Inspectors in machine shops, foundries and steel stores need to check the hardness of castings, shafts and plates that are too large for a bench machine. They need a portable rebound hardness tester that fits a pocket, can be held and fired with one hand and shows the result on the spot. Readings must be comparable with other type D rebound testers, so that scale fixes the impact values below.

The tester is used in any direction, on flat work and in shallow hollows. Scale and dust get into such tools, so the user must be able to clean the shot's path without tools and without opening the electronics. It hangs from a hand strap and will sometimes be fired into the air by mistake. It charges and exchanges data through USB-C.

| Need | Target or limit |
|---|---|
| Yearly volume | 1,200 |
| Factory cost | at most €120 |
| Size in the pocket, without hand strap | 100 x 35 x 26 mm |
| Mass, without loose accessories | at most 75 g |
| Moving impact mass, complete | 5.45 ± 0.05 g |
| Impact speed, straight down | 2.05 m/s ± 5% |
| Impact tip | 3 mm ball, at least 1,500 HV |
| Error at 800 HL | at most 4 HL |
| Smallest hollow | 30 mm radius |
| Force to fire | at most 12 N |
| Push on the case toward the work | 100 N |
| Push on the firing control | 100 N |
| Pull on the strap's anchorage | 50 N |
| Shot into the air | no damage |
| Use per charge | at least 10 h |
| USB supply | 5 V, 0.5 A |
| Surroundings | -10 to 40 °C, dry, IP20 |

# The design

**What the shot demands**

The scale fixes the energy: ½ × 5.45 g × (2.05 m/s)² = 11.5 mJ. A spring must supply it, whatever the thumb does, and must have left the body before the speed is measured. I allow 16 mm of spring stroke and 8 mm of free flight.

A spring of 0.09 N/mm stores ½ × 0.09 × 16² = 11.5 mJ and pushes with only about 1.45 N when cocked. The falling body adds 5.45 g × 9.81 m/s² × 24 mm = 1.3 mJ, which friction and the spring's own moving coils partly use up. Springs are therefore sorted by load. Shooting upward turns that 1.3 mJ into a loss, so the electronics need a tilt sensor to correct for direction.

**Fitting a long shot in a pocket**

The cocked body ends 45.8 mm above the work. The squeezed spring takes 22.2 mm more, and the head brings the height to 88 mm.

The cell could lie behind the guide tube. Window to board takes 4.2 mm, the tube 9.2, the cell 8, the cover 1.5 and the strap eye 4.4: 27.3 mm, over the 26 mm limit before the cell has any room to swell. It goes beside the tube instead, and the case becomes 30 mm wide and 18 mm deep.

For cocking, a sliding sleeve on the head would need 24 mm more bare tube, making 112 mm against a limit of 100. A loose 4 mm rod pushed up the nose does the same job. It is 50 mm long, so about 25 mm stays outside to hold. Its end is hollowed to go round the ball.

**Catching on the axis**

A sear through the tube's side would push the body sideways, and only 0.6 mm separates tube and cell. I use a collet on the axis, inside the spring. Its four fingers snap under a 2 mm pin head; their throat is 1.5 mm, so they overlap it by 0.25 mm a side.

The button drives a cone between the fingers. At full press it opens them by 0.26 mm a side, 13 mm from their roots. At the hooks, 17.6 mm from the roots, that is at least 0.35 mm. The pin is free after about 1 mm of the 1.5 mm stroke.

The bending stress is about 3 × 200,000 × 0.26 × 0.4 / 13² = 370 MPa. That would bend soft stainless for good, so the collet is hardened 420, as are the pin and release rod.

**Measuring speed without braking the body**

A magnet in the body passes a 600-turn coil. At contact its front pole is level with the coil's middle, so both speed peaks should fall close to the work.

The tube is aluminium 6061, with a 1 mm slit along the magnet's way to weaken eddy currents. Above the flange, a thin shrink sleeve closes the slit against dirt. The nose collar round the coil is acetal. The body is non-magnetic 304, ductile enough to swage over the ball. The hardened catch pin ends 2.8 mm from the magnet.

The body runs dry with 0.08 mm of play in a 7 mm bore. Between 20 and -10 °C, steel and aluminium change that by about 0.001 mm. Three flats let the air past.

**A nose for flats and hollows**

The ball can reach 0.8 mm below the support face before the body meets the ring's lip. The 20 mm ring has a 19 mm face, which bridges a 30 mm radius hollow by about 1.5 mm: the ball would never arrive. A 14 mm ring with a 13 mm face bridges it by 0.7 mm. Both are supplied.

After a shot into the air, the 1 mm lip stops the body. I estimate 650 N. Treated as a cantilever from the thread undercut, the lip sees 650 × 2.25 / (π × 10.2) × 6 = 275 MPa. That is about the yield of 6061, so the rings are 7075. They screw on by hand with 4 mm of M10 x 0.5; removing one frees the body for cleaning.

**Making 1,200 a year**

A moulded or die-cast case would need slides for the nose, tube hole and socket slot, and too few cases would share that tool. I mill the case from 6061, with rounded pocket corners and 1.3 mm side walls, and anodise it black. Users tend to oil a sliding part after cleaning it, so a laser is to write NO OIL into the anodised front, between the grip grooves and the nose; the model still lacks this mark.

The back cover does earn a mould. In PC-ABS, one piece carries the strap eye, cell cradle and socket support, and the eye is shaped through the cover so that the tool needs no slide.

Round pieces are turned, with relief grooves where an outside thread ends at a shoulder. The tube bore is honed. Collet, pin and rod are hardened; pin and rod are then ground on their fits. Springs are coiled, tapes die cut.

Bought parts are the carbide ball, magnet, display, 400 mAh protected cell, shrink sleeve, terminal pins and screws. The board is assembled with its components on one side.

**Closing it up**

1. Ball, magnet and catch pin go into the body, which is weighed. Rod, spring and button are joined through the cap.
2. The tube receives its shrink sleeve, wound bobbin and collar.
3. Board and display enter the case from behind, slide up 3.4 mm and are screwed down. Window tape and window follow.
4. The tube goes up through the case and the head sleeve draws it tight. The coil is connected.
5. Bush with spring, collet and cap close the head. The body enters from below, then the support ring.
6. Cell, back cover and strap ring finish it, followed by calibration.

**Check against the brief**

- **Volume:** met by the processes chosen; no piece depends on a larger run.
- **Cost:** not costed; quotes must be added up before release. The milled case, slide-free cover mould and turned small parts serve it.
- **Size:** met, within 100 x 35 x 26 mm. 88.8 mm with the ball resting out of the nose, 31 mm across case and ring, 23.4 mm from ring to strap eye, with the strap ring lying flat.
- **Mass:** an estimated 64 g, which is also the catalogue rating, keeps the 75 g limit; to be weighed. The catalogue must then give the weighed mass.
- **Impact mass and speed:** to be tested, by weighing each body and sorting springs.
- **Ball:** met, 3 mm and 1,600 HV.
- **Error:** to be tested on reference blocks, in all directions; the model shows no tilt sensor.
- **Hollows:** to be tested. By the nominal sizes the ball reaches with 0.09 mm to spare, which tolerances and the depth of the dent can use up. It also lands 0.7 mm lower relative to the coil. If the summed tolerances leave too little, the small ring needs a narrower face.
- **Force to fire:** estimated at 9 N at the stop; to be tested one-handed.
- **100 N on the case:** met for the push alone. The clamped bobbin foot sees 2.7 MPa, and the tube flange about 14 MPa in bending. A push 9.5 mm off the axis, where the tester tips, up to quadruples this on one side, to 11 and 56 MPa; nylon and aluminium bear about 40 and 275. The head sleeve's clamping comes on top, and its torque is still to be set.
- **100 N on the button:** met. It lands on the cap at about 4 MPa and passes through the collet's flange at about 10 MPa and the bush at about 6 MPa; the rod is spared.
- **50 N on the strap:** to be tested. One eye leg alone would see 50 × 1.6 / 1.44 = 56 MPa, about the plastic's strength; the crown brings in the second leg. Before release the whole eye has to be worked out, notch included; if too weak, its legs must be thicker.
- **Shot into the air:** to be tested. The 650 N and the undercut's notch must be worked out first.
- **Use per charge:** 1.48 Wh at an estimated 0.1 W gives about 15 h; to be tested.
- **USB supply:** charging at 0.2 A plus 0.02 A for running stays below 0.5 A; met. Data exchange is to be tested.
- **Surroundings:** IP20 is met without seals: no opening passes a 12.5 mm probe. The temperature range is to be tested; the cell's thermistor governs charging.
- **Cleaning:** met; the ring unscrews by hand and the body slides out.

Three weak spots stay open. The collet fingers also stop the cocking stroke, so a violent push on the loading rod loads them as slender struts; the rod needs a shoulder that lands on the support ring first. The tester tips easily on its small ring face and must be held. Oil in the bore would falsify readings; the mark on the case would warn the user but can't keep oil out. The buyer has yet to say whether holding and a warning are enough.

design.py (build123d, millimetres) builds the pieces and their assembly, and ends with product, the parts list, where each made piece names the folder of its shop programs. Its other words: bodies: what moves as one, the first standing still; joins: how the copies of a body hold; joints: a tree, each at 0 in the pose drawn; after: joints that move first; holds_by: the pair that keeps a setting, or hand, or load; lifted: off the floor for this move; stops: copies that meet at the end of a range; followers: pushed along until they touch; springs: their two ends; order: each copy with the way it comes from, and how far; show: about six seconds of the product at work; slack: loose by nature, but captive; along: threaded on before the wire is fixed; beside: lies by the product; in_place: wound, tied or threaded where it sits; limbs: a latch, tab or flap that bends as part of its piece; yearly: how many are made in a year; spec: the ratings, loads, sizes and flows of such a product; harnesses: wires and cables with their ends, holds and runs, cut to length.

FILE: design.py
"""Pocket rebound hardness tester, impact type D, drawn cocked. The Z axis is the line of the shot."""
from math import cos, radians, sin, tan

from build123d import *


HEIGHT, WIDTH, DEPTH = 88, 30, 18
BREAK = 0.3  # usual edge break
FINE, RELIEF, RELIEF_DEPTH = 0.5, 1, 0.4  # pitch of the ISO fine threads, and their relief groove
TAP_ROOM = 0.8  # drilled hole under a fine tap
PLAY, TIGHT = 0.05, 0.02  # taken off a sliding shaft, added to a pressed one

# Case
LEFT, FRONT, BACK = -DEPTH / 2, -DEPTH / 2, DEPTH / 2
RIGHT, MIDDLE = LEFT + WIDTH, LEFT + WIDTH / 2
BOTTOM, TOP, CORNER_R, CORNER_CUT, FRONT_CHAMFER = 12, 69, 8, 2, 0.6
TAPER_D, TAPER_H, TAPER_ANGLE = 18.2, 7, 30  # the two left edges taper into the nose
GRIP_Z, GRIPS, GRIP_PITCH, GRIP_L, GRIP_W, GRIP_DEPTH = 23.5, 3, 2.2, 14, 1, 0.3
HEAD_SEAT_D, HEAD_SEAT_Z = 13.6, TOP - 0.4
WALL, POCKET_Y, POCKET_R, SILL_Z, SILL_R, ROOF_Z = 1.3, FRONT + 1.7, 2.1, 15.5, 5, 62.5
BAY_X, BAY_Z = 7, TOP - 1  # room for the socket
TUBE_HOLE, NOSE_SEAT_D, NOSE_SEAT_Z, LEAD_WAY_Z = 9.1, 16, 14.2, 19.5
KEY_Y, KEY_R = -4, 1.6  # the flat that keys the tube in the roof
SCREW, SCREW_PITCH, SCREW_CORE, SCREW_CLEAR, BOSS_R = 1.6, 0.35, 1.25, 1.8, 2.1  # M1.6
TAP_DEPTH, CORE_DEPTH = 3.1, 3.7
COVER_SCREWS = [(-4.6, 65.6), (4.6, 65.6), (10, 17.8)]
BOARD_SCREWS = [(MIDDLE - 11, 43.5), (MIDDLE + 11, 43.5)]

# Back cover and strap ring
COVER_T, COVER_RIM, COVER_R, COVER_GAP, DRAFT = 1.5, 0.8, 2.8, 0.1, 1
COVER_Y, CSK_D, CSK_HEAD_D, CSK_SCREW_L = BACK - COVER_T, 3.6, 3, 4  # ISO 15065 countersink, ISO 7046 screw
EYE_Y, EYE_Z, EYE_HOLE, EYE_WALL, EYE_W, EYE_ROOT, EYE_DRAFT = 10.6, 64.6, 2.6, 1.5, 4, 0.4, 3
RIB_T, RIB_H, RIB_DRAFT, RIB_GAP, POST_X, POST_Z = 1.1, 3.5, 0.5, 0.4, 11, 66  # cradle of the cell, post behind the socket
STRAP_R, STRAP_WIRE, STRAP_PITCH, STRAP_TURNS, STRAP_LEAN = 6, 0.9, 0.92, 1.9, 8

# Window, display, board, cell
WINDOW_W, WINDOW_H, WINDOW_Z, WINDOW_R, WINDOW_T, TAPE_T, WINDOW_GAP = 27, 38, 48.5, 2.1, 0.8, 0.1, 0.2
RECESS_Y = FRONT + WINDOW_T + TAPE_T
VIEW_W, VIEW_H, VIEW_R, DISPLAY_Z = 20, 13.5, 0.5, 57.5
DISPLAY_W, DISPLAY_H, DISPLAY_T, DISPLAY_GAP, DISPLAY_R = 23, 16, 2, 0.4, 0.8  # 1.1 inch
CUSHION_T, CUSHION_RIM = 0.3, 0.5  # foam tape between display and board
DISPLAY_FOOT, DISPLAY_TOP = DISPLAY_Z - DISPLAY_H / 2, DISPLAY_Z + DISPLAY_H / 2
FLEX_X, FLEX_W, FLEX_T, FLEX_BEND, FLEX_LAP = 1, 7, 0.1, 2, 2.5  # the display's tail, soldered flat on the board
BOARD_Y, BOARD_T, BOARD_Z, BOARD_GAP = -5.6, 0.8, 24.5, 0.2
BOARD_BACK = BOARD_Y + BOARD_T
LIP_Y, SLIDE = BOARD_BACK + 0.1, DISPLAY_TOP + 2 * BOARD_GAP - ROOF_Z  # the board slides up in front of the roof
USB_X, USB_Y, USB_W, USB_H, USB_R = 13, BOARD_BACK + 1.63, 9.5, 3.5, 0.6  # slot round a USB Type-C receptacle
CELL_W, CELL_T, CELL_L, CELL_Z = 14, 8, 37, 42  # size 801437
PAD_R, PAD_T, PAD_LAP, BED_T, BED_L = 1, 0.5, 1, 5, 29  # foam beside the cell and under it
CELL_X, CELL_Y, CELL_TOP = RIGHT - WALL - PAD_T - CELL_W / 2, COVER_Y - CELL_T / 2, CELL_Z + CELL_L / 2
SOCKET_X, COIL_SOCKET_X = 15.4, 7.3  # JST SH sockets of cell and coil

# Guide tube and coil
TUBE_D, BORE, TUBE_Z, TUBE_TOP, TUBE_THREAD_L = 9, 7, 1.2, 73, 6  # M9 x 0.5 at the top
PILOT_D, PILOT_L, FUNNEL_D = 9.4, 0.5, 8  # they lead the ring onto the thread and the body into the bore
COIL_Z, COIL_H, COIL_ID, COIL_OD, COIL_TURNS, COIL_WIRE = 11, 4, 10.5, 12.2, 600, 0.056
BOBBIN_BORE, FOOT_D, FOOT_T, CHEEK_D, CHEEK_T, LEAD_SLOT = 9.3, 15.4, 0.8, 13.4, 2, 1
FLANGE_D, FLANGE_T, FLANGE_TOP = 15.5, 1.2, COIL_Z - COIL_H / 2 - FOOT_T  # the bobbin stands on the flange
FLANGE_Z = FLANGE_TOP - FLANGE_T
SLIT_W, SLIT_FROM, SLIT_TO, SHRINK_T, SHRINK_TOP = 1, FLANGE_Z - RELIEF, 43, 0.1, ROOF_Z - 1
PIN_D, PIN_L, PIN_HOLE, PIN_Z, PIN_CIRCLE, LEAD_ANGLE, PIN_SPREAD = 0.65, 4.5, 0.6, 13.2, 5.7, 135, 18
PINS = [(PIN_CIRCLE * cos(radians(a)), PIN_CIRCLE * sin(radians(a))) for a in (LEAD_ANGLE - PIN_SPREAD, LEAD_ANGLE + PIN_SPREAD)]

# Nose
RING_D, RING_H, RING_ROUND, RING_CHAMFER = 20, 5.5, 0.8, 0.5
SMALL_RING_D = 14
RING_THREAD, RING_NECK_D, UNDERCUT_D, UNDERCUT_L, LIP_D, LIP_H = 10, 12, 10.2, 1, 5, 1  # M10 x 0.5
COLLAR_D, SEAM = 18.8, 0.2
COLLAR_Z = RING_H + SEAM
COLLAR_BORE, COLLAR_SEAT = 13.8, FLANGE_TOP + FOOT_T - COLLAR_Z

# Impact body, 5.45 g complete; heights from the tip of the ball
BALL_D, BALL_OUT, SWAGE = 3, 0.8, 0.23
TIP_D, SHOULDER_Z, WAIST_D, LAND_D, LAND_Z, LAND_L, BODY_L = 4.4, 1.8, 6.4, BORE - 0.08, 8, 3, 21.8
WAIST = [(LAND_D, LAND_Z + LAND_L), (WAIST_D, LAND_Z + LAND_L + 1.5), (WAIST_D, BODY_L - LAND_L - 0.5), (LAND_D, BODY_L - LAND_L)]
FLATS, FLAT_R, FLAT_Z, BODY_CHAMFER = 3, 3.1, 7.4, 0.2
MAGNET_D, MAGNET_L, MAGNET_HOLE = 4, 5, 4.1  # the magnet's front pole is level with the coil at impact
PLUG_D, PLUG_L, PLUG_TIGHT = 4.3, 3, 0.03  # short, so that the hardened pin stays well clear of the magnet
PLUG_Z = BODY_L - PLUG_L
TAIL_D, TAIL_L, NECK_D, NECK_L, BARB_D, BARB_LAND, BARB_TIP, BARB_L = 4.8, 2, 1.3, 1.8, 2, 0.3, 0.7, 1.4
FLIGHT, THROW, OVERTRAVEL = 8, 16, 0.4  # free flight, spring stroke, travel past the catch
COCKED = FLIGHT + THROW

# Head
HEAD_D, SLEEVE_TOP, CAP_TOP, BUTTON_D, HEAD_CHAMFER = 13, 79, 83.5, 8, 0.6
KNURL_TEETH, KNURL_DEPTH = 36, 0.2
CAP_THREAD, BUTTON_L, STROKE, WELL_D, WEB = 11, 6, 1.5, 5, 1.2  # M11 x 0.5
BUSH_FLANGE_D, BUSH_BORE, SEAT_Z, SPIGOT_L, RIM_T = 8.4, 4.1, 68, 1.5, 1
CAP_Z, BUTTON_Z = TUBE_TOP + 2 * RIM_T, HEIGHT - BUTTON_L

# Catch
COLLET_D, COLLET_RIM_D, COLLET_TIP_D, COLLET_TAPER_L, COLLET_BORE = 4, 5.5, 3.2, 4, 3.3
MOUTH_D, THROAT_D, CHAMBER_D, CHAMBER_L, FINGER_L, FINGER_SLIT = 2.4, 1.5, 2.2, 4.6, 19, 0.4
COLLET_Z, HOOK_H = COCKED + BODY_L + TAIL_L + OVERTRAVEL, NECK_L - OVERTRAVEL
ROD_D, ROD_TIP_D, ROD_CONE_L = 3, 2, 2.5  # the fingers never leave the cone
STEM_D, STEM_HOLE, PEG_D, PEG_L = 2.45, 2.55, 2, 3.3  # the button is pressed onto the peg, down to the stem
ROD_Z = COLLET_Z + HOOK_H + CHAMBER_L - 0.3
LOADER_D, LOADER_L, LOADER_CUP, LOADER_EYE, LOADER_EYE_Z = 4, 50, 3, 2, 3

# Springs: wire, outside diameter, active coils, fitted length, free length
IMPACT_FIT, BUTTON_FIT = SEAT_Z - COCKED - BODY_L, BUTTON_Z - CAP_Z - WEB
IMPACT_SPRING = (0.5, 6.5, 28, IMPACT_FIT, IMPACT_FIT + THROW)  # 0.09 N/mm, sorted by load: 2.05 m/s straight down
BUTTON_SPRING = (0.45, 4.6, 4, BUTTON_FIT, 7.5)  # 2.1 to 4 N
SPIGOT_D = IMPACT_SPRING[1] - 2 * IMPACT_SPRING[0] + 0.3  # the top coil grips it

UP = (Align.CENTER, Align.CENTER, Align.MIN)


def level(y):
    """A plane parallel to the front face: sketches on it are (x, z), and its normal points to the front."""
    return Plane.XZ.offset(-y)


def outline(*corners):
    """A face through corners (u, v, radius)."""
    with BuildSketch() as face:
        Polygon(*[corner[:2] for corner in corners], align=None)
        for u, v, radius in corners:
            if radius:
                fillet(face.vertices().sort_by_distance((u, v, 0))[0], radius)
    return face.sketch


def panel(x, z, width, height, radius):
    with BuildSketch() as face, Locations((x, z)):
        RectangleRounded(width, height, radius)
    return face.sketch


def section(*corners):
    """The half section of a round piece, from corners (diameter, z)."""
    with BuildSketch(Plane.XZ) as face:
        Polygon(*[(d / 2, z) for d, z in corners], align=None)
    return face.sketch


def rims(piece, *circles):
    """The round edges at (diameter, z)."""
    edges = piece.edges().filter_by(GeomType.CIRCLE)
    return [e for e in edges for d, z in circles if abs(2 * e.radius - d) + abs(e.arc_center.Z - z) < 0.001]


def point(d):
    """The height of a 118 degree drill point."""
    return d / 2 * tan(radians(31))


def case_outline():
    return outline((LEFT, BOTTOM, 0), (RIGHT, BOTTOM, CORNER_R), (RIGHT, TOP - CORNER_CUT, 0),
                   (RIGHT - CORNER_CUT, TOP, 0), (LEFT + CORNER_CUT, TOP, 0), (LEFT, TOP - CORNER_CUT, 0))


def pocket_outline(deep=False):
    """The room inside the case. Its deep part, in front of the board, ends between the bosses of the board's screws."""
    left, right, (boss_x, boss_z) = LEFT + WALL, RIGHT - WALL, COVER_SCREWS[-1]
    (left_x, screw_z), (right_x, _) = BOARD_SCREWS
    low, high, inner_left, inner_right = screw_z - BOSS_R, DISPLAY_FOOT, left_x + BOSS_R, right_x - BOSS_R
    bosses = [(right, low, POCKET_R), (inner_right, low, 2), (inner_right, high, POCKET_R),
              (inner_left, high, POCKET_R), (inner_left, low, 2), (left, low, POCKET_R)]
    roof = [(right, BAY_Z, POCKET_R), (BAY_X, BAY_Z, POCKET_R), (BAY_X, ROOF_Z, 1), (left, ROOF_Z, POCKET_R)]
    return outline((left, SILL_Z, SILL_R), (boss_x - BOSS_R, SILL_Z, POCKET_R), (boss_x - BOSS_R, boss_z + BOSS_R, 2),
                   (boss_x + BOSS_R, boss_z + BOSS_R, 2), (boss_x + BOSS_R, SILL_Z, POCKET_R), (right, SILL_Z, SILL_R),
                   *(bosses if deep else roof))


def cover_outline(gap=0):
    rim = COVER_RIM + gap
    ledge = WALL - rim
    return outline((LEFT + rim, SILL_Z - ledge, SILL_R + ledge), (RIGHT - rim, SILL_Z - ledge, SILL_R + ledge),
                   (RIGHT - rim, TOP - rim, COVER_R - gap), (LEFT + rim, TOP - rim, COVER_R - gap))


def window_outline(gap=0):
    return panel(MIDDLE, WINDOW_Z, WINDOW_W - 2 * gap, WINDOW_H - 2 * gap, WINDOW_R - gap)


def display_pocket():
    """It reaches further down than the display, which slides up into place on the board."""
    return panel(MIDDLE, DISPLAY_Z - SLIDE / 2, DISPLAY_W + 2 * DISPLAY_GAP, DISPLAY_H + 2 * DISPLAY_GAP + SLIDE, DISPLAY_R)


def tube_hole():
    """A round hole with a flat toward the front."""
    with BuildSketch() as face:
        add(Rot(0, 0, 90) * Circle(TUBE_HOLE / 2, mode=Mode.PRIVATE))
        split(bisect_by=level(KEY_Y - PLAY), keep=Keep.BOTTOM)
        fillet(face.vertices().group_by(Axis.Y)[0], KEY_R)
    return face.sketch


def usb_slot():
    return panel(USB_X, USB_Y, USB_W, USB_H, USB_R)


def board_outline():
    """Its top left lies in front of the case's roof; its right edge and its tongue lie on a ledge."""
    left, right, bay = LEFT + WALL + BOARD_GAP, RIGHT - WALL - BOARD_GAP, BAY_X + BOARD_GAP
    side, top = MIDDLE - DISPLAY_W / 2 - BOARD_GAP, DISPLAY_TOP - CUSHION_RIM
    return outline((left, BOARD_Z, 1), (right, BOARD_Z, 1), (right, BAY_Z - BOARD_GAP, 2), (bay, BAY_Z - BOARD_GAP, 2),
                   (bay, top, 0.6), (side, top, 1), (side, DISPLAY_FOOT, 1), (left, DISPLAY_FOOT - 2, 1))


def make_case():
    with BuildPart() as case:
        extrude(level(BACK) * case_outline(), DEPTH, dir=(0, -1, 0))
        chamfer(case.edges().group_by(Axis.Y)[0], FRONT_CHAMFER)
        chamfer(case.edges().group_by(Axis.Y)[-1], BREAK)
        wide = TAPER_D + 2 * TAPER_H * tan(radians(TAPER_ANGLE))
        revolve(Rot(0, 0, 90) * section((TAPER_D, BOTTOM), (wide, BOTTOM), (wide, BOTTOM + TAPER_H)), Axis.Z, 180, mode=Mode.SUBTRACT)
        for shape, y in ((cover_outline(), COVER_Y), (pocket_outline(), BOARD_Y), (pocket_outline(deep=True), POCKET_Y)):
            extrude(level(y) * shape, DEPTH, dir=(0, 1, 0), mode=Mode.SUBTRACT)
        for shape, y in ((window_outline(), RECESS_Y), (display_pocket(), LIP_Y)):
            extrude(level(y) * shape, DEPTH, dir=(0, -1, 0), mode=Mode.SUBTRACT)
        with BuildSketch(level(FRONT)), Locations((MIDDLE, GRIP_Z)), GridLocations(0, GRIP_PITCH, 1, GRIPS):
            SlotOverall(GRIP_L, GRIP_W)
        extrude(amount=-GRIP_DEPTH, mode=Mode.SUBTRACT)
        extrude(Plane.XY.offset(TOP) * usb_slot(), WALL, dir=(0, 0, -1), mode=Mode.SUBTRACT)
        extrude(Plane.XY.offset(TOP) * tube_hole(), TOP - ROOF_Z + 1, dir=(0, 0, -1), mode=Mode.SUBTRACT)
        with Locations((0, 0, TOP)):
            Hole(HEAD_SEAT_D / 2, TOP - HEAD_SEAT_Z)
        with Locations(Plane((0, 0, BOTTOM), z_dir=(0, 0, -1))):
            CounterBoreHole(COLLAR_BORE / 2, NOSE_SEAT_D / 2, NOSE_SEAT_Z - BOTTOM, LEAD_WAY_Z - BOTTOM)
        with Locations(*[Plane((x, COVER_Y, z), z_dir=(0, 1, 0)) for x, z in COVER_SCREWS]):
            CounterBoreHole(SCREW_CORE / 2, SCREW / 2, TAP_DEPTH, CORE_DEPTH)
        with Locations(level(RECESS_Y)), Locations(*BOARD_SCREWS):
            Hole(SCREW / 2, BOARD_Y - RECESS_Y)
    return case.part


def arch(size):
    """The outside or the opening of the strap eye; the mould forms the opening through the cover."""
    with BuildPart() as shape:
        with BuildSketch(Plane((0, COVER_Y, EYE_Z), x_dir=(1, 0, 0), z_dir=(0, 1, 0))):
            Rectangle(EYE_W, size)
        extrude(amount=EYE_Y + size / 2 - COVER_Y, taper=EYE_DRAFT)
        fillet(shape.edges().group_by(Axis.Y)[-1].filter_by(Axis.X), 0.35 * size)
    return shape.part


def make_back_cover():
    """Its ribs stiffen it and frame the cell; its post backs the USB socket against a pull on the plug."""
    with BuildPart() as cover:
        extrude(level(COVER_Y) * cover_outline(COVER_GAP), COVER_T, dir=(0, 1, 0))
        draft(cover.faces().filter_by(Axis.Y, reverse=True), level(COVER_Y), -DRAFT)
        add(arch(EYE_HOLE + 2 * EYE_WALL))
        fillet(cover.edges(Select.NEW).filter_by_position(Axis.Y, BACK, BACK), EYE_ROOT)
        add(arch(EYE_HOLE), mode=Mode.SUBTRACT)
        with Locations(*[Plane((x, BACK, z), z_dir=(0, 1, 0)) for x, z in COVER_SCREWS]):
            CounterSinkHole(SCREW_CLEAR / 2, CSK_D / 2, counter_sink_angle=90)
        with BuildSketch(level(COVER_Y)), Locations((CELL_X + CELL_W / 2, CELL_Z)):
            for grow, mode in ((RIB_GAP + RIB_T, Mode.ADD), (RIB_GAP, Mode.SUBTRACT)):
                Rectangle(CELL_W + grow, CELL_L + 2 * grow, align=(Align.MAX, Align.CENTER), mode=mode)
        extrude(amount=RIB_H, taper=RIB_DRAFT)
        with BuildSketch(level(COVER_Y)), Locations((POST_X, POST_Z)):
            Rectangle(RIB_T, POST_Z - CELL_TOP - RIB_GAP - RIB_T / 2, align=(Align.CENTER, Align.MAX))
        extrude(amount=COVER_Y - USB_Y - USB_H / 2, taper=RIB_DRAFT)
        inside = cover.faces().filter_by_position(Axis.Y, COVER_Y - 0.01, COVER_Y + 0.01).sort_by(SortBy.AREA)[-1]
        fillet(max(inside.inner_wires(), key=lambda wire: wire.length).edges(), RIB_GAP)
    return cover.part


def make_window():
    with BuildPart() as window:
        extrude(window_outline(WINDOW_GAP), WINDOW_T)
    return window.part


def make_window_tape():
    """Black adhesive frame: it holds the window and masks all but the display's face."""
    with BuildPart() as tape:
        extrude(window_outline(WINDOW_GAP), TAPE_T)
        extrude(panel(MIDDLE, DISPLAY_Z, VIEW_W, VIEW_H, VIEW_R), TAPE_T, mode=Mode.SUBTRACT)
    return tape.part


def make_display():
    """Chip-on-glass cell and light guide, with a flex tail; z = 0 is the board's front."""
    bend, leaves = DISPLAY_FOOT - FLEX_BEND, CUSHION_T + DISPLAY_T / 2
    with BuildPart() as display:
        with Locations((MIDDLE, DISPLAY_Z, CUSHION_T)):
            Box(DISPLAY_W, DISPLAY_H, DISPLAY_T, align=UP)
        with BuildSketch(Plane.YZ.offset(FLEX_X)):
            Polygon((bend - FLEX_LAP, 0), (bend, 0), (DISPLAY_FOOT, leaves), (DISPLAY_FOOT, leaves + FLEX_T),
                    (bend, FLEX_T), (bend - FLEX_LAP, FLEX_T), align=None)
        extrude(amount=FLEX_W / 2, both=True)
    return display.part


def make_display_tape():
    with BuildPart() as tape:
        extrude(panel(MIDDLE, DISPLAY_Z, DISPLAY_W - 2 * CUSHION_RIM, DISPLAY_H - 2 * CUSHION_RIM, PAD_R), CUSHION_T)
    return tape.part


def make_circuit_board():
    """Its parts face the back, so its y runs down the case."""
    with BuildPart() as board:
        with BuildSketch(Plane.XY.rotated((180, 0, 0))):
            add(board_outline())
            with Locations(*BOARD_SCREWS):
                Circle(SCREW_CLEAR / 2, mode=Mode.SUBTRACT)
        extrude(amount=-BOARD_T)
    return board.part


def make_cell():
    with BuildPart() as cell:
        Box(CELL_W, CELL_T, CELL_L)
        fillet(cell.edges().filter_by(Axis.Z), 1)
    return cell.part


def make_cell_tape():
    """Lines the wall beside the cell; only its wall side sticks."""
    with BuildPart() as tape:
        extrude(panel(-PAD_LAP / 2, 0, CELL_T + PAD_LAP, CELL_L, PAD_R), PAD_T)
    return tape.part


def make_cell_bed():
    """Soft foam, drawn unsqueezed: it holds the cell in the cover's cradle, off the board, and takes up its swelling."""
    with BuildPart() as bed:
        extrude(panel(0, 0, CELL_W, BED_L, PAD_R), BED_T)
    return bed.part


def make_strap_ring():
    """A split ring of nearly two turns."""
    with BuildPart() as ring:
        with BuildLine():
            path = Helix(STRAP_PITCH, STRAP_PITCH * STRAP_TURNS, STRAP_R, center=(0, 0, -STRAP_PITCH * STRAP_TURNS / 2))
        with BuildSketch(Plane(path @ 0, z_dir=path % 0)):
            Circle(STRAP_WIRE / 2)
        sweep(is_frenet=True)
    return ring.part


def make_support_ring(d=RING_D):
    """Its lip keeps the impact body in the tube; its neck lengthens the thread and seats on the tube's flange."""
    with BuildPart() as ring:
        revolve(section((LIP_D, 0), (d, 0), (d, RING_H), (RING_NECK_D, RING_H), (RING_NECK_D, FLANGE_Z), (RING_THREAD, FLANGE_Z),
                        (RING_THREAD, LIP_H + UNDERCUT_L), (UNDERCUT_D, LIP_H + UNDERCUT_L), (UNDERCUT_D, LIP_H), (LIP_D, LIP_H)), Axis.Z)
        fillet(rims(ring, (d, RING_H)), RING_ROUND)
        chamfer(rims(ring, (d, 0)), RING_CHAMFER)
    return ring.part


def make_small_ring():
    return make_support_ring(SMALL_RING_D)


def make_nose_collar():
    """Its seat clamps the bobbin's foot on the tube's flange."""
    shoulder, length, spigot = BOTTOM - COLLAR_Z, NOSE_SEAT_Z - SEAM - COLLAR_Z, NOSE_SEAT_D - PLAY
    with BuildPart() as collar:
        revolve(section((0, 0), (COLLAR_D, 0), (DEPTH, shoulder), (spigot, shoulder), (spigot, length), (0, length)), Axis.Z)
        with Locations(Plane(origin=(0, 0, 0), z_dir=(0, 0, -1))):
            CounterBoreHole(COLLAR_BORE / 2, FLANGE_D / 2, COLLAR_SEAT)
        chamfer(rims(collar, (COLLAR_D, 0), (spigot, length)), BREAK)
    return collar.part


def make_guide_tube():
    """The slit weakens eddy currents along the magnet's way. The flat keys the tube in the case."""
    flange, length, neck = FLANGE_Z - TUBE_Z, TUBE_TOP - TUBE_Z, RING_THREAD - 2 * RELIEF_DEPTH
    with BuildPart() as tube:
        revolve(section((FUNNEL_D, 0), (PILOT_D, 0), (PILOT_D, PILOT_L), (RING_THREAD, PILOT_L + BREAK), (RING_THREAD, flange - RELIEF),
                        (neck, flange - RELIEF), (neck, flange), (FLANGE_D - PLAY, flange), (FLANGE_D - PLAY, flange + FLANGE_T),
                        (TUBE_D, flange + FLANGE_T), (TUBE_D, length), (BORE, length), (BORE, (FUNNEL_D - BORE) / 2 / tan(radians(30)))), Axis.Z)
        chamfer(rims(tube, (TUBE_D, length)), BREAK)
        with BuildSketch(Plane.XZ), Locations((0, (SLIT_FROM + SLIT_TO) / 2 - TUBE_Z)):
            SlotOverall(SLIT_TO - SLIT_FROM, SLIT_W, rotation=90)
        extrude(amount=-FLANGE_D, mode=Mode.SUBTRACT)
        with Locations((0, KEY_Y, SHRINK_TOP - TUBE_Z)):
            Box(TUBE_D, TUBE_D, length, align=(Align.CENTER, Align.MAX, Align.MIN), mode=Mode.SUBTRACT)
    return tube.part


def make_shrink_sleeve():
    """Shuts the slit from flange to roof, so that dirt from the bore stays out of the case."""
    with BuildPart() as sleeve:
        Cylinder(TUBE_D / 2 + SHRINK_T, SHRINK_TOP - FLANGE_TOP, align=UP)
        Hole(TUBE_D / 2)
    return sleeve.part


def make_bobbin():
    """Its foot sets the coil's height. Both ends of the winding pass the slot and are soldered round the pins."""
    half, top = COIL_H / 2, COIL_H / 2 + CHEEK_T
    with BuildPart() as bobbin:
        revolve(section((BOBBIN_BORE, -half - FOOT_T), (FOOT_D, -half - FOOT_T), (FOOT_D, -half), (COIL_ID, -half), (COIL_ID, half),
                        (CHEEK_D, half), (CHEEK_D, top), (BOBBIN_BORE, top)), Axis.Z)
        with BuildSketch(Plane.XY.offset(half)):
            with Locations(*PINS):
                Circle(PIN_HOLE / 2)
            with PolarLocations(CHEEK_D / 2, 1, LEAD_ANGLE):
                SlotOverall(CHEEK_D - COIL_ID, LEAD_SLOT)
        extrude(amount=CHEEK_T, mode=Mode.SUBTRACT)
    return bobbin.part


def make_terminal_pin():
    with BuildPart() as pin:
        Cylinder(PIN_D / 2, PIN_L, align=UP)
    return pin.part


def make_coil():
    with BuildPart() as coil:
        Cylinder(COIL_OD / 2, COIL_H)
        Hole(COIL_ID / 2)
    return coil.part


def make_impact_body(swaged=True):
    """Runs on two lands; the flats let the air past. The ball lies in a cup of its own radius, whose rim is swaged over it."""
    with BuildPart() as body:
        revolve(section((0, BALL_OUT), (TIP_D, BALL_OUT), (TIP_D, SHOULDER_Z), (WAIST_D, SHOULDER_Z), (WAIST_D, LAND_Z - 0.5),
                        (LAND_D, LAND_Z), *WAIST, (LAND_D, BODY_L), (0, BODY_L)), Axis.Z)
        chamfer(rims(body, (LAND_D, BODY_L)), BODY_CHAMFER)
        with Locations((0, 0, BODY_L)):
            CounterBoreHole(MAGNET_HOLE / 2, PLUG_D / 2, PLUG_L, BODY_L - COIL_Z)
        with Locations((0, 0, FLAT_Z)), PolarLocations(FLAT_R, FLATS):
            Box(LAND_D, LAND_D, BODY_L, align=(Align.MIN, Align.CENTER, Align.MIN), mode=Mode.SUBTRACT)
        with Locations((0, 0, BALL_D / 2)):
            Sphere(BALL_D / 2, mode=Mode.SUBTRACT)
        if swaged:
            chamfer(rims(body, (TIP_D, BALL_OUT)), SWAGE)
        else:
            Cylinder(BALL_D / 2, BALL_D / 2, align=UP, mode=Mode.SUBTRACT)
    return body.part


def make_catch_pin():
    """Hardened; it is pressed in until its tail seats on the body."""
    plug, seat = PLUG_D + PLUG_TIGHT, PLUG_L
    tail, hook = seat + TAIL_L, seat + TAIL_L + NECK_L
    with BuildPart() as pin:
        revolve(section((0, 0), (plug, 0), (plug, seat), (TAIL_D, seat), (TAIL_D, tail), (NECK_D, tail), (NECK_D, hook),
                        (BARB_D, hook), (BARB_D, hook + BARB_LAND), (BARB_TIP, hook + BARB_L), (0, hook + BARB_L)), Axis.Z)
        chamfer(rims(pin, (plug, 0), (TAIL_D, tail)), BREAK)
    return pin.part


def make_catch_collet():
    """Four fingers hook under the pin's head. The release cone spreads them at the top of the chamber."""
    length, ramp = CAP_Z - COLLET_Z, HOOK_H + CHAMBER_L
    with BuildPart() as collet:
        revolve(section((MOUTH_D, 0), (COLLET_TIP_D, 0), (COLLET_D, COLLET_TAPER_L), (COLLET_D, length - RIM_T),
                        (COLLET_RIM_D, length - RIM_T), (COLLET_RIM_D, length), (COLLET_BORE, length),
                        (COLLET_BORE, ramp + point(COLLET_BORE - CHAMBER_D)), (CHAMBER_D, ramp), (CHAMBER_D, HOOK_H),
                        (THROAT_D, HOOK_H), (THROAT_D, (MOUTH_D - THROAT_D) / 2 / tan(radians(30)))), Axis.Z)
        with PolarLocations(0, 2, angular_range=180):
            Box(COLLET_RIM_D, FINGER_SLIT, FINGER_L, align=UP, mode=Mode.SUBTRACT)
    return collet.part


def make_head_bush():
    flange = TUBE_TOP - SEAT_Z
    with BuildPart() as bush:
        revolve(section((BUSH_BORE, -SPIGOT_L), (SPIGOT_D, -SPIGOT_L), (SPIGOT_D, 0), (BORE - PLAY, 0), (BORE - PLAY, flange),
                        (BUSH_FLANGE_D, flange), (BUSH_FLANGE_D, flange + RIM_T), (BUSH_BORE, flange + RIM_T)), Axis.Z)
        chamfer(rims(bush, (SPIGOT_D, -SPIGOT_L)), BREAK)
    return bush.part


def make_head_sleeve():
    """The nut of the guide tube: it draws flange, collar and case together."""
    length, tapped = SLEEVE_TOP - HEAD_SEAT_Z, SLEEVE_TOP - CAP_Z + TAP_ROOM
    with BuildPart() as sleeve:
        Cylinder(HEAD_D / 2, length, align=UP)
        with Locations((0, 0, length)):
            CounterBoreHole((CAP_THREAD - FINE) / 2, CAP_THREAD / 2, tapped, tapped + TAP_ROOM)
            Hole(TUBE_D / 2)
        chamfer(rims(sleeve, (HEAD_D, 0), (HEAD_D, length)), BREAK / 2)
    return sleeve.part


def make_head_cap():
    """Its foot clamps collet and bush on the tube, and the floor of its bore stops the button."""
    shoulder, length, neck = SLEEVE_TOP + SEAM - CAP_Z, CAP_TOP - CAP_Z, CAP_THREAD - 2 * RELIEF_DEPTH
    with BuildPart() as cap:
        revolve(section((0, 0), (CAP_THREAD, 0), (CAP_THREAD, shoulder - RELIEF), (neck, shoulder - RELIEF), (neck, shoulder),
                        (HEAD_D, shoulder), (HEAD_D, length), (0, length)), Axis.Z)
        with Locations((0, 0, length)):
            CounterBoreHole(WELL_D / 2, BUTTON_D / 2, CAP_TOP - BUTTON_Z + STROKE, length - WEB)
            Hole(STEM_HOLE / 2)
        chamfer(rims(cap, (CAP_THREAD, 0)), BREAK)
        chamfer(rims(cap, (HEAD_D, length)), HEAD_CHAMFER)
        with BuildSketch(Plane.XY.offset(shoulder)), PolarLocations(HEAD_D / 2 + KNURL_DEPTH, KNURL_TEETH):
            RegularPolygon(2 * KNURL_DEPTH, 4)
        extrude(amount=length - shoulder, mode=Mode.SUBTRACT)
    return cap.part


def make_button():
    d, hole = BUTTON_D - PLAY, PEG_L + 1
    with BuildPart() as button:
        revolve(section((PEG_D, 0), (d, 0), (d, BUTTON_L), (0, BUTTON_L), (0, hole + point(PEG_D)), (PEG_D, hole)), Axis.Z)
        fillet(rims(button, (d, BUTTON_L)), HEAD_CHAMFER)
        chamfer(rims(button, (d, 0)), BREAK / 2)
    return button.part


def make_release_rod():
    shoulder, seat, peg = CAP_Z - ROD_Z, BUTTON_Z - ROD_Z, PEG_D + TIGHT
    with BuildPart() as rod:
        revolve(section((0, 0), (ROD_TIP_D, 0), (ROD_D, ROD_CONE_L), (ROD_D, shoulder), (STEM_D, shoulder), (STEM_D, seat),
                        (peg, seat), (peg, seat + PEG_L), (0, seat + PEG_L)), Axis.Z)
        chamfer(rims(rod, (peg, seat + PEG_L)), BREAK)
    return rod.part


def make_loading_rod():
    """Pushed up the nose by hand, it cocks the tester; its cup takes the ball, and its eye the cord of the hand strap."""
    with BuildPart() as rod:
        revolve(section((0, 0), (LOADER_D, 0), (LOADER_D, LOADER_L), (LOADER_CUP, LOADER_L), (0, LOADER_L - LOADER_CUP / 2)), Axis.Z)
        chamfer(rims(rod, (LOADER_D, 0)), BREAK)
        with Locations(Plane((0, 0, LOADER_EYE_Z), z_dir=(0, 1, 0))):
            Hole(LOADER_EYE / 2)
    return rod.part


def make_spring(wire, outer, coils, fitted, free):
    """The room that the coils take when fitted."""
    with BuildPart() as spring:
        Cylinder(outer / 2, fitted, align=UP)
        Hole(outer / 2 - wire)
    return spring.part


def make_impact_spring():
    return make_spring(*IMPACT_SPRING)


def make_button_spring():
    return make_spring(*BUTTON_SPRING)


def make_test_ball():
    with BuildPart() as ball:
        Sphere(BALL_D / 2)
    return ball.part


def make_magnet():
    with BuildPart() as magnet:
        Cylinder(MAGNET_D / 2, MAGNET_L, align=UP)
        chamfer(magnet.edges().filter_by(GeomType.CIRCLE), 0.2)
    return magnet.part


def make_board_screw():
    """ISO 7045 M1.6 x 3."""
    with BuildPart() as screw:
        revolve(section((0, -3), (SCREW, -3), (SCREW, 0), (3.2, 0), (3.2, 0.6), (2, 1.3), (0, 1.3)), Axis.Z)
        with Locations((0, 0, 0.6)), PolarLocations(0, 2, angular_range=180):
            Box(1.6, 0.35, 1, align=UP, mode=Mode.SUBTRACT)
    return screw.part


def make_cover_screw():
    """ISO 7046 M1.6 x 4."""
    with BuildPart() as screw:
        revolve(section((0, -CSK_SCREW_L), (SCREW, -CSK_SCREW_L), (SCREW, (SCREW - CSK_D) / 2),
                        (CSK_HEAD_D, (CSK_HEAD_D - CSK_D) / 2), (CSK_HEAD_D, 0), (0, 0)), Axis.Z)
        with Locations((0, 0, -0.5)), PolarLocations(0, 2, angular_range=180):
            Box(1.6, 0.35, 1, align=UP, mode=Mode.SUBTRACT)
    return screw.part


if __name__ == "__main__":
    board_screw, cover_screw, terminal_pin, facing_back = make_board_screw(), make_cover_screw(), make_terminal_pin(), Rot(-90, 0, 0)
    assembly = Compound(children=[
        Location() * make_case(),  # Case-1
        Location() * make_back_cover(),  # Back cover-1
        *[Pos(x, BACK, z) * facing_back * cover_screw for x, z in COVER_SCREWS],  # Cover screw
        Pos(0, EYE_Y, EYE_Z) * Rot(90 + STRAP_LEAN, 0, 0) * Pos(0, STRAP_R, 0) * Rot(0, 0, 108) * make_strap_ring(),  # Strap ring-1
        level(FRONT + WINDOW_T).location * make_window(),  # Window-1
        level(RECESS_Y).location * make_window_tape(),  # Window tape-1
        level(BOARD_Y).location * make_display(),  # Display-1
        level(BOARD_Y).location * make_display_tape(),  # Display tape-1
        Pos(0, BOARD_Y, 0) * facing_back * make_circuit_board(),  # Circuit board-1
        *[Pos(x, BOARD_BACK, z) * facing_back * board_screw for x, z in BOARD_SCREWS],  # Board screw
        Pos(CELL_X, CELL_Y, CELL_Z) * make_cell(),  # Cell-1
        Plane.YZ.location * Pos(CELL_Y, CELL_Z, CELL_X + CELL_W / 2) * make_cell_tape(),  # Cell tape-1
        Pos(CELL_X, BOARD_BACK, CELL_TOP - BED_L / 2) * facing_back * make_cell_bed(),  # Cell bed-1
        Location() * make_support_ring(),  # Support ring-1
        Pos(0, 0, COLLAR_Z) * make_nose_collar(),  # Nose collar-1
        Pos(0, 0, TUBE_Z) * make_guide_tube(),  # Guide tube-1
        Pos(0, 0, FLANGE_TOP) * make_shrink_sleeve(),  # Shrink sleeve-1
        Pos(0, 0, COIL_Z) * make_bobbin(),  # Bobbin-1
        *[Pos(x, y, PIN_Z) * terminal_pin for x, y in PINS],  # Terminal pin
        Pos(0, 0, COIL_Z) * make_coil(),  # Coil-1
        Pos(0, 0, COCKED) * make_impact_body(),  # Impact body-1
        Pos(0, 0, COCKED + BALL_D / 2) * make_test_ball(),  # Test ball-1
        Pos(0, 0, COCKED + COIL_Z) * make_magnet(),  # Magnet-1
        Pos(0, 0, COCKED + PLUG_Z) * make_catch_pin(),  # Catch pin-1
        Pos(0, 0, COCKED + BODY_L) * make_impact_spring(),  # Impact spring-1
        Pos(0, 0, SEAT_Z) * make_head_bush(),  # Head bush-1
        Pos(0, 0, COLLET_Z) * make_catch_collet(),  # Catch collet-1
        Pos(0, 0, HEAD_SEAT_Z) * make_head_sleeve(),  # Head sleeve-1
        Pos(0, 0, CAP_Z) * make_head_cap(),  # Head cap-1
        Pos(0, 0, ROD_Z) * make_release_rod(),  # Release rod-1
        Pos(0, 0, CAP_Z + WEB) * make_button_spring(),  # Button spring-1
        Pos(0, 0, BUTTON_Z) * make_button(),  # Button-1
        Pos(8, 10, LOADER_D / 2) * Rot(0, 0, 55) * Rot(0, 90, 0) * make_loading_rod(),  # Loading rod-1
        Pos(31, 24, 0) * make_small_ring(),  # Small ring-1
    ])


def made(name, material, finish, **more):
    return {name: {"folder": name.lower().replace(" ", "_"), "material": material, "finish": finish, **more}}


def thread(male, d, start, end, pitch=FINE):
    return {"male": male, "d": d, "pitch": pitch, "from": [0, 0, start], "to": [0, 0, end]}


def put(copies, way, travel):
    return {"put": copies.split(", "), "from": way, "travel": travel}


ALUMINIUM, STAINLESS, HARD, DUCTILE = "aluminium 6061-T6", "stainless steel 303", "stainless steel 420", "stainless steel 304"
ABOVE, BELOW, BEHIND, AHEAD = [0, 0, 1], [0, 0, -1], [0, 1, 0], [0, -1, 0]
FINGERS = {f"finger {k}": signs for k, signs in enumerate([(1, 1), (-1, 1), (-1, -1), (1, -1)], 1)}
RING = {"material": "aluminium 7075-T6", "finish": "black anodised", "threads": [thread(False, RING_THREAD, FLANGE_Z, LIP_H + UNDERCUT_L)]}
FIRED = LIP_H - SHOULDER_Z - COCKED  # on the lip; the work stops the ball at -COCKED

product = {
    "name": "Pocket rebound hardness tester",
    "yearly": 1200,
    "pieces": {
        **made("Case", ALUMINIUM, "black anodised"),
        **made("Back cover", "PC-ABS", "black plastic"),
        **made("Window", "acrylic", "#101014 clear"),
        **made("Window tape", "PET", "black plastic"),
        **made("Circuit board", "FR4", "green"),
        **made("Display tape", "foam", "grey foam"),
        **made("Cell tape", "foam", "grey foam"),
        **made("Cell bed", "foam", "grey foam"),
        **made("Strap ring", "stainless spring steel 301", "stainless steel"),
        **made("Support ring", **RING),
        **made("Small ring", **RING),
        **made("Nose collar", "acetal (POM)", "black plastic"),
        **made("Guide tube", ALUMINIUM, "aluminium", threads=[thread(True, RING_THREAD, PILOT_L, FLANGE_Z - TUBE_Z - RELIEF),
                                                              thread(True, TUBE_D, TUBE_TOP - TUBE_Z, TUBE_TOP - TUBE_Z - TUBE_THREAD_L)]),
        **made("Bobbin", "PA6", "white plastic"),
        **made("Coil", "copper winding", "copper"),
        **made("Impact body", DUCTILE, "stainless steel", set=True),
        **made("Catch pin", HARD, "stainless steel"),
        **made("Impact spring", DUCTILE, "stainless steel"),
        **made("Head bush", "brass C360", "brass"),
        **made("Catch collet", HARD, "stainless steel"),
        **made("Head sleeve", ALUMINIUM, "aluminium", threads=[thread(False, TUBE_D, 0, CAP_Z - 2 * TAP_ROOM - HEAD_SEAT_Z),
                                                               thread(False, CAP_THREAD, SLEEVE_TOP - HEAD_SEAT_Z, CAP_Z - TAP_ROOM - HEAD_SEAT_Z)]),
        **made("Head cap", STAINLESS, "polished stainless steel", threads=[thread(True, CAP_THREAD, 0, SLEEVE_TOP + SEAM - CAP_Z - RELIEF)]),
        **made("Release rod", HARD, "stainless steel"),
        **made("Button spring", DUCTILE, "stainless steel"),
        **made("Button", STAINLESS, "polished stainless steel"),
        **made("Loading rod", ALUMINIUM, "aluminium"),
        "Test ball": {"bought": "tungsten carbide ball, 3 mm, 1600 HV", "material": "tungsten carbide", "finish": "steel", "grams": 0.21},
        "Magnet": {"bought": "MAGNET 4x5"},
        "Shrink sleeve": {"bought": "thin-wall PET heat-shrink sleeve, 0.1 mm", "material": "PET", "finish": "black plastic", "grams": 0.2},
        "Terminal pin": {"bought": "tinned brass terminal pin, 0.65 x 4.5", "material": "brass", "finish": "tin", "grams": 0.01},
        "Display": {"bought": "1.1 inch chip-on-glass segment LCD display with I2C driver, white LED backlight and flex tail, 3.3 V 0.05 W",
                    "material": "glass", "finish": "black plastic", "grams": 1.6},
        "Cell": {"bought": "lithium-ion pouch cell 801437, 3.7 V 400 mAh, with protection circuit and NTC thermistor",
                 "finish": "aluminium", "grams": 8},
        "Board screw": {"bought": "ISO7045 M1.6x3"},
        "Cover screw": {"bought": "ISO7046 M1.6x4 countersunk screw", "material": "steel", "finish": "blackened steel", "grams": 0.07,
                        "threads": [thread(True, SCREW, -1, -CSK_SCREW_L, SCREW_PITCH)]},
    },
    "bodies": {"frame": ["Case-1"], "impactor": ["Impact body-1", "Test ball-1", "Magnet-1", "Catch pin-1"],
               "plunger": ["Button-1", "Release rod-1"], "strap": ["Strap ring-1"]},
    "joins": [["Impact body-1", "Test ball-1", "stake"], ["Magnet-1", "Impact body-1", "glue"], ["Catch pin-1", "Impact body-1", "press"],
              ["Release rod-1", "Button-1", "press"], ["Impact spring-1", "Head bush-1", "press"],
              ["Shrink sleeve-1", "Guide tube-1", "press"],  # shrunk on
              ["Terminal pin-1", "Bobbin-1", "press"], ["Terminal pin-2", "Bobbin-1", "press"],
              ["Coil-1", "Bobbin-1", "glue"],  # wound on and varnished
              ["Window tape-1", "Case-1", "glue"], ["Window-1", "Window tape-1", "glue"],
              ["Display tape-1", "Circuit board-1", "glue"], ["Display-1", "Display tape-1", "glue"], ["Display-1", "Circuit board-1", "solder"],
              ["Cell tape-1", "Case-1", "glue"], ["Cell bed-1", "Cell-1", "glue"]],
    "joints": [{"name": "button", "type": "slide", "on": "frame", "moves": "plunger", "at": [0, 0, BUTTON_Z], "axis": ABOVE, "range": [-STROKE, 0]},
               # Only firing needs the button, and only part of its stroke; in cocking the pin spreads the fingers itself
               {"name": "shot", "type": "slide", "on": "frame", "moves": "impactor", "at": [0, 0, COCKED + COIL_Z], "axis": ABOVE,
                "range": [FIRED, OVERTRAVEL], "after": {"button": -STROKE}, "holds_by": ["Catch collet-1", "Catch pin-1"], "lifted": True},
               {"name": "strap", "type": "hinge", "on": "frame", "moves": "strap", "at": [0, EYE_Y, EYE_Z], "axis": [1, 0, 0], "slack": True}],
    "stops": [{"joint": "button", "at": 0, "between": ["Release rod-1", "Head cap-1"]},
              {"joint": "button", "at": -STROKE, "between": ["Button-1", "Head cap-1"]},
              {"joint": "shot", "at": OVERTRAVEL, "between": ["Catch pin-1", "finger 1"]},
              {"joint": "shot", "at": FIRED, "between": ["Impact body-1", "Support ring-1"]}],
    "limbs": [{"name": name, "of": "Catch collet-1", "box": [[min(0, 3 * x), min(0, 3 * y), -1], [max(0, 3 * x), max(0, 3 * y), FINGER_L]],
               "at": [1.2 * x, 1.2 * y, COLLET_Z + FINGER_L], "axis": [y, -x, 0], "range": [0, 2.5]} for name, (x, y) in FINGERS.items()],
    "followers": [{"joint": name, "between": [name, "Release rod-1", "Catch pin-1"], "toward": -1} for name in FINGERS],
    # The impact spring hangs on the bush and only bears on the body, which leaves it for the free flight
    "springs": [{"copy": "Impact spring-1", "from": ["impactor", [0, 0, COCKED + BODY_L]], "to": ["frame", [0, 0, SEAT_Z]]},
                {"copy": "Button spring-1", "from": ["frame", [0, 0, CAP_Z + WEB]], "to": ["plunger", [0, 0, BUTTON_Z]]}],
    "order": [
        {"group": "impactor", "steps": [{"put": ["Impact body-1"]}, put("Test ball-1", BELOW, 5), put("Magnet-1", ABOVE, 15), put("Catch pin-1", ABOVE, 10)]},
        {"group": "trigger", "steps": [{"put": ["Head cap-1"]}, put("Release rod-1", BELOW, 15), put("Button spring-1", ABOVE, 12), put("Button-1", ABOVE, 8)]},
        {"group": "seat", "steps": [{"put": ["Head bush-1"]}, put("Impact spring-1", BELOW, 5)]},
        {"group": "winding", "steps": [{"put": ["Bobbin-1"]}, put("Terminal pin-1, Terminal pin-2", ABOVE, 3), {"put": ["Coil-1"], "in_place": "wound"}]},
        {"group": "probe", "steps": [{"put": ["Guide tube-1"]}, put("Shrink sleeve-1", ABOVE, 70), put("@winding", ABOVE, 70), put("Nose collar-1", ABOVE, 70)]},
        {"group": "electronics", "steps": [{"put": ["Circuit board-1"]}, put("Display tape-1", AHEAD, 5), put("Display-1", AHEAD, 5)]},
        {"group": "battery", "steps": [{"put": ["Cell-1"]}, put("Cell bed-1", AHEAD, 5)]},
        {"put": ["Case-1"]},
        {"put": ["@electronics"], "path": [[0, 0, -SLIDE], [0, 20, 0]]},
        put("Board screw-1, Board screw-2", BEHIND, 20), put("Window tape-1", AHEAD, 5), put("Window-1", AHEAD, 5),
        put("@probe", BELOW, 65), put("Head sleeve-1", ABOVE, 8), put("@seat", ABOVE, 36), put("Catch collet-1", ABOVE, 33),
        put("@trigger", ABOVE, 27), put("@impactor", BELOW, 52), put("Support ring-1", BELOW, 8),
        put("Cell tape-1", BEHIND, 12), put("@battery", BEHIND, 15), put("Back cover-1", BEHIND, 12),
        put("Cover screw-1, Cover screw-2, Cover screw-3", BEHIND, 8),
        {"put": ["Strap ring-1"], "in_place": "threaded"}, put("Loading rod-1", ABOVE, 10), put("Small ring-1", ABOVE, 10)],
    "harnesses": [
        {"name": "Coil leads", "after": "Head sleeve-1",
         "ends": {**{f"pin{k}": {"on": f"Terminal pin-{k}", "by": "solder", "at": [x, y, PIN_Z + PIN_L], "out": ABOVE} for k, (x, y) in enumerate(PINS, 1)},
                  "plug": {"board": "Circuit board-1", "ref": "J2"}},
         "holds": {"tape": {"by": "tape", "on": "Shrink sleeve-1", "at": [1, 5.3, 21], "along": [1, 0, 0]}},
         "runs": [["pin1", 5, "tape"], ["pin2", 9, "tape"], ["tape", 17, "plug"]],
         "wires": [["MID", "pin1.1", "plug.1", "AWG32 black PTFE", 0.001], ["COIL", "pin2.1", "plug.2", "AWG32 white PTFE", 0.001]]},
        {"name": "Cell leads", "after": "Cell-1",
         "ends": {"cell": {"on": "Cell-1", "by": "lead", "at": [SOCKET_X, CELL_Y - 1, CELL_Z - CELL_L / 2], "out": BELOW, "row": [-1, 0, 0], "pitch": 1},
                  "plug": {"board": "Circuit board-1", "ref": "BT1"}},
         "runs": [["cell", 14, [SOCKET_X, 0, 17.5], "plug"]],
         "wires": [["VBAT", "cell.1", "plug.1", "AWG30 red PTFE", 0.2], ["GND", "cell.2", "plug.2", "AWG30 black PTFE", 0.2],
                   ["NTC", "cell.3", "plug.3", "AWG30 yellow PTFE", 0.001]]}],
    "beside": ["Loading rod-1", "Small ring-1"],
    "spec": {"size": [None, None, HEIGHT], "grams": 64, "volts": 5, "watts": 2.5, "ip": 20,
             "mates": [["Circuit board-1", "USB-C"], ["Guide tube-1", "M10x0.5"]],
             "loads": [{"on": "Case-1", "newtons": 100, "way": BELOW}, {"joint": "button", "newtons": 100},
                       {"on": "Back cover-1", "newtons": 50, "way": ABOVE, "at": [0, EYE_Y, EYE_Z + EYE_HOLE / 2]}]},
    "show": [{"move": {"button": -STROKE}, "seconds": 1}, {"move": {"shot": -COCKED}, "seconds": 0.5}, {"move": {"shot": -THROW}, "seconds": 0.3},
             {"move": {"shot": -COCKED}, "seconds": 0.4}, {"move": {"button": 0}, "seconds": 0.6}, {"light": True, "seconds": 1.5},
             {"move": {"shot": 0}, "seconds": 1.8}],
}
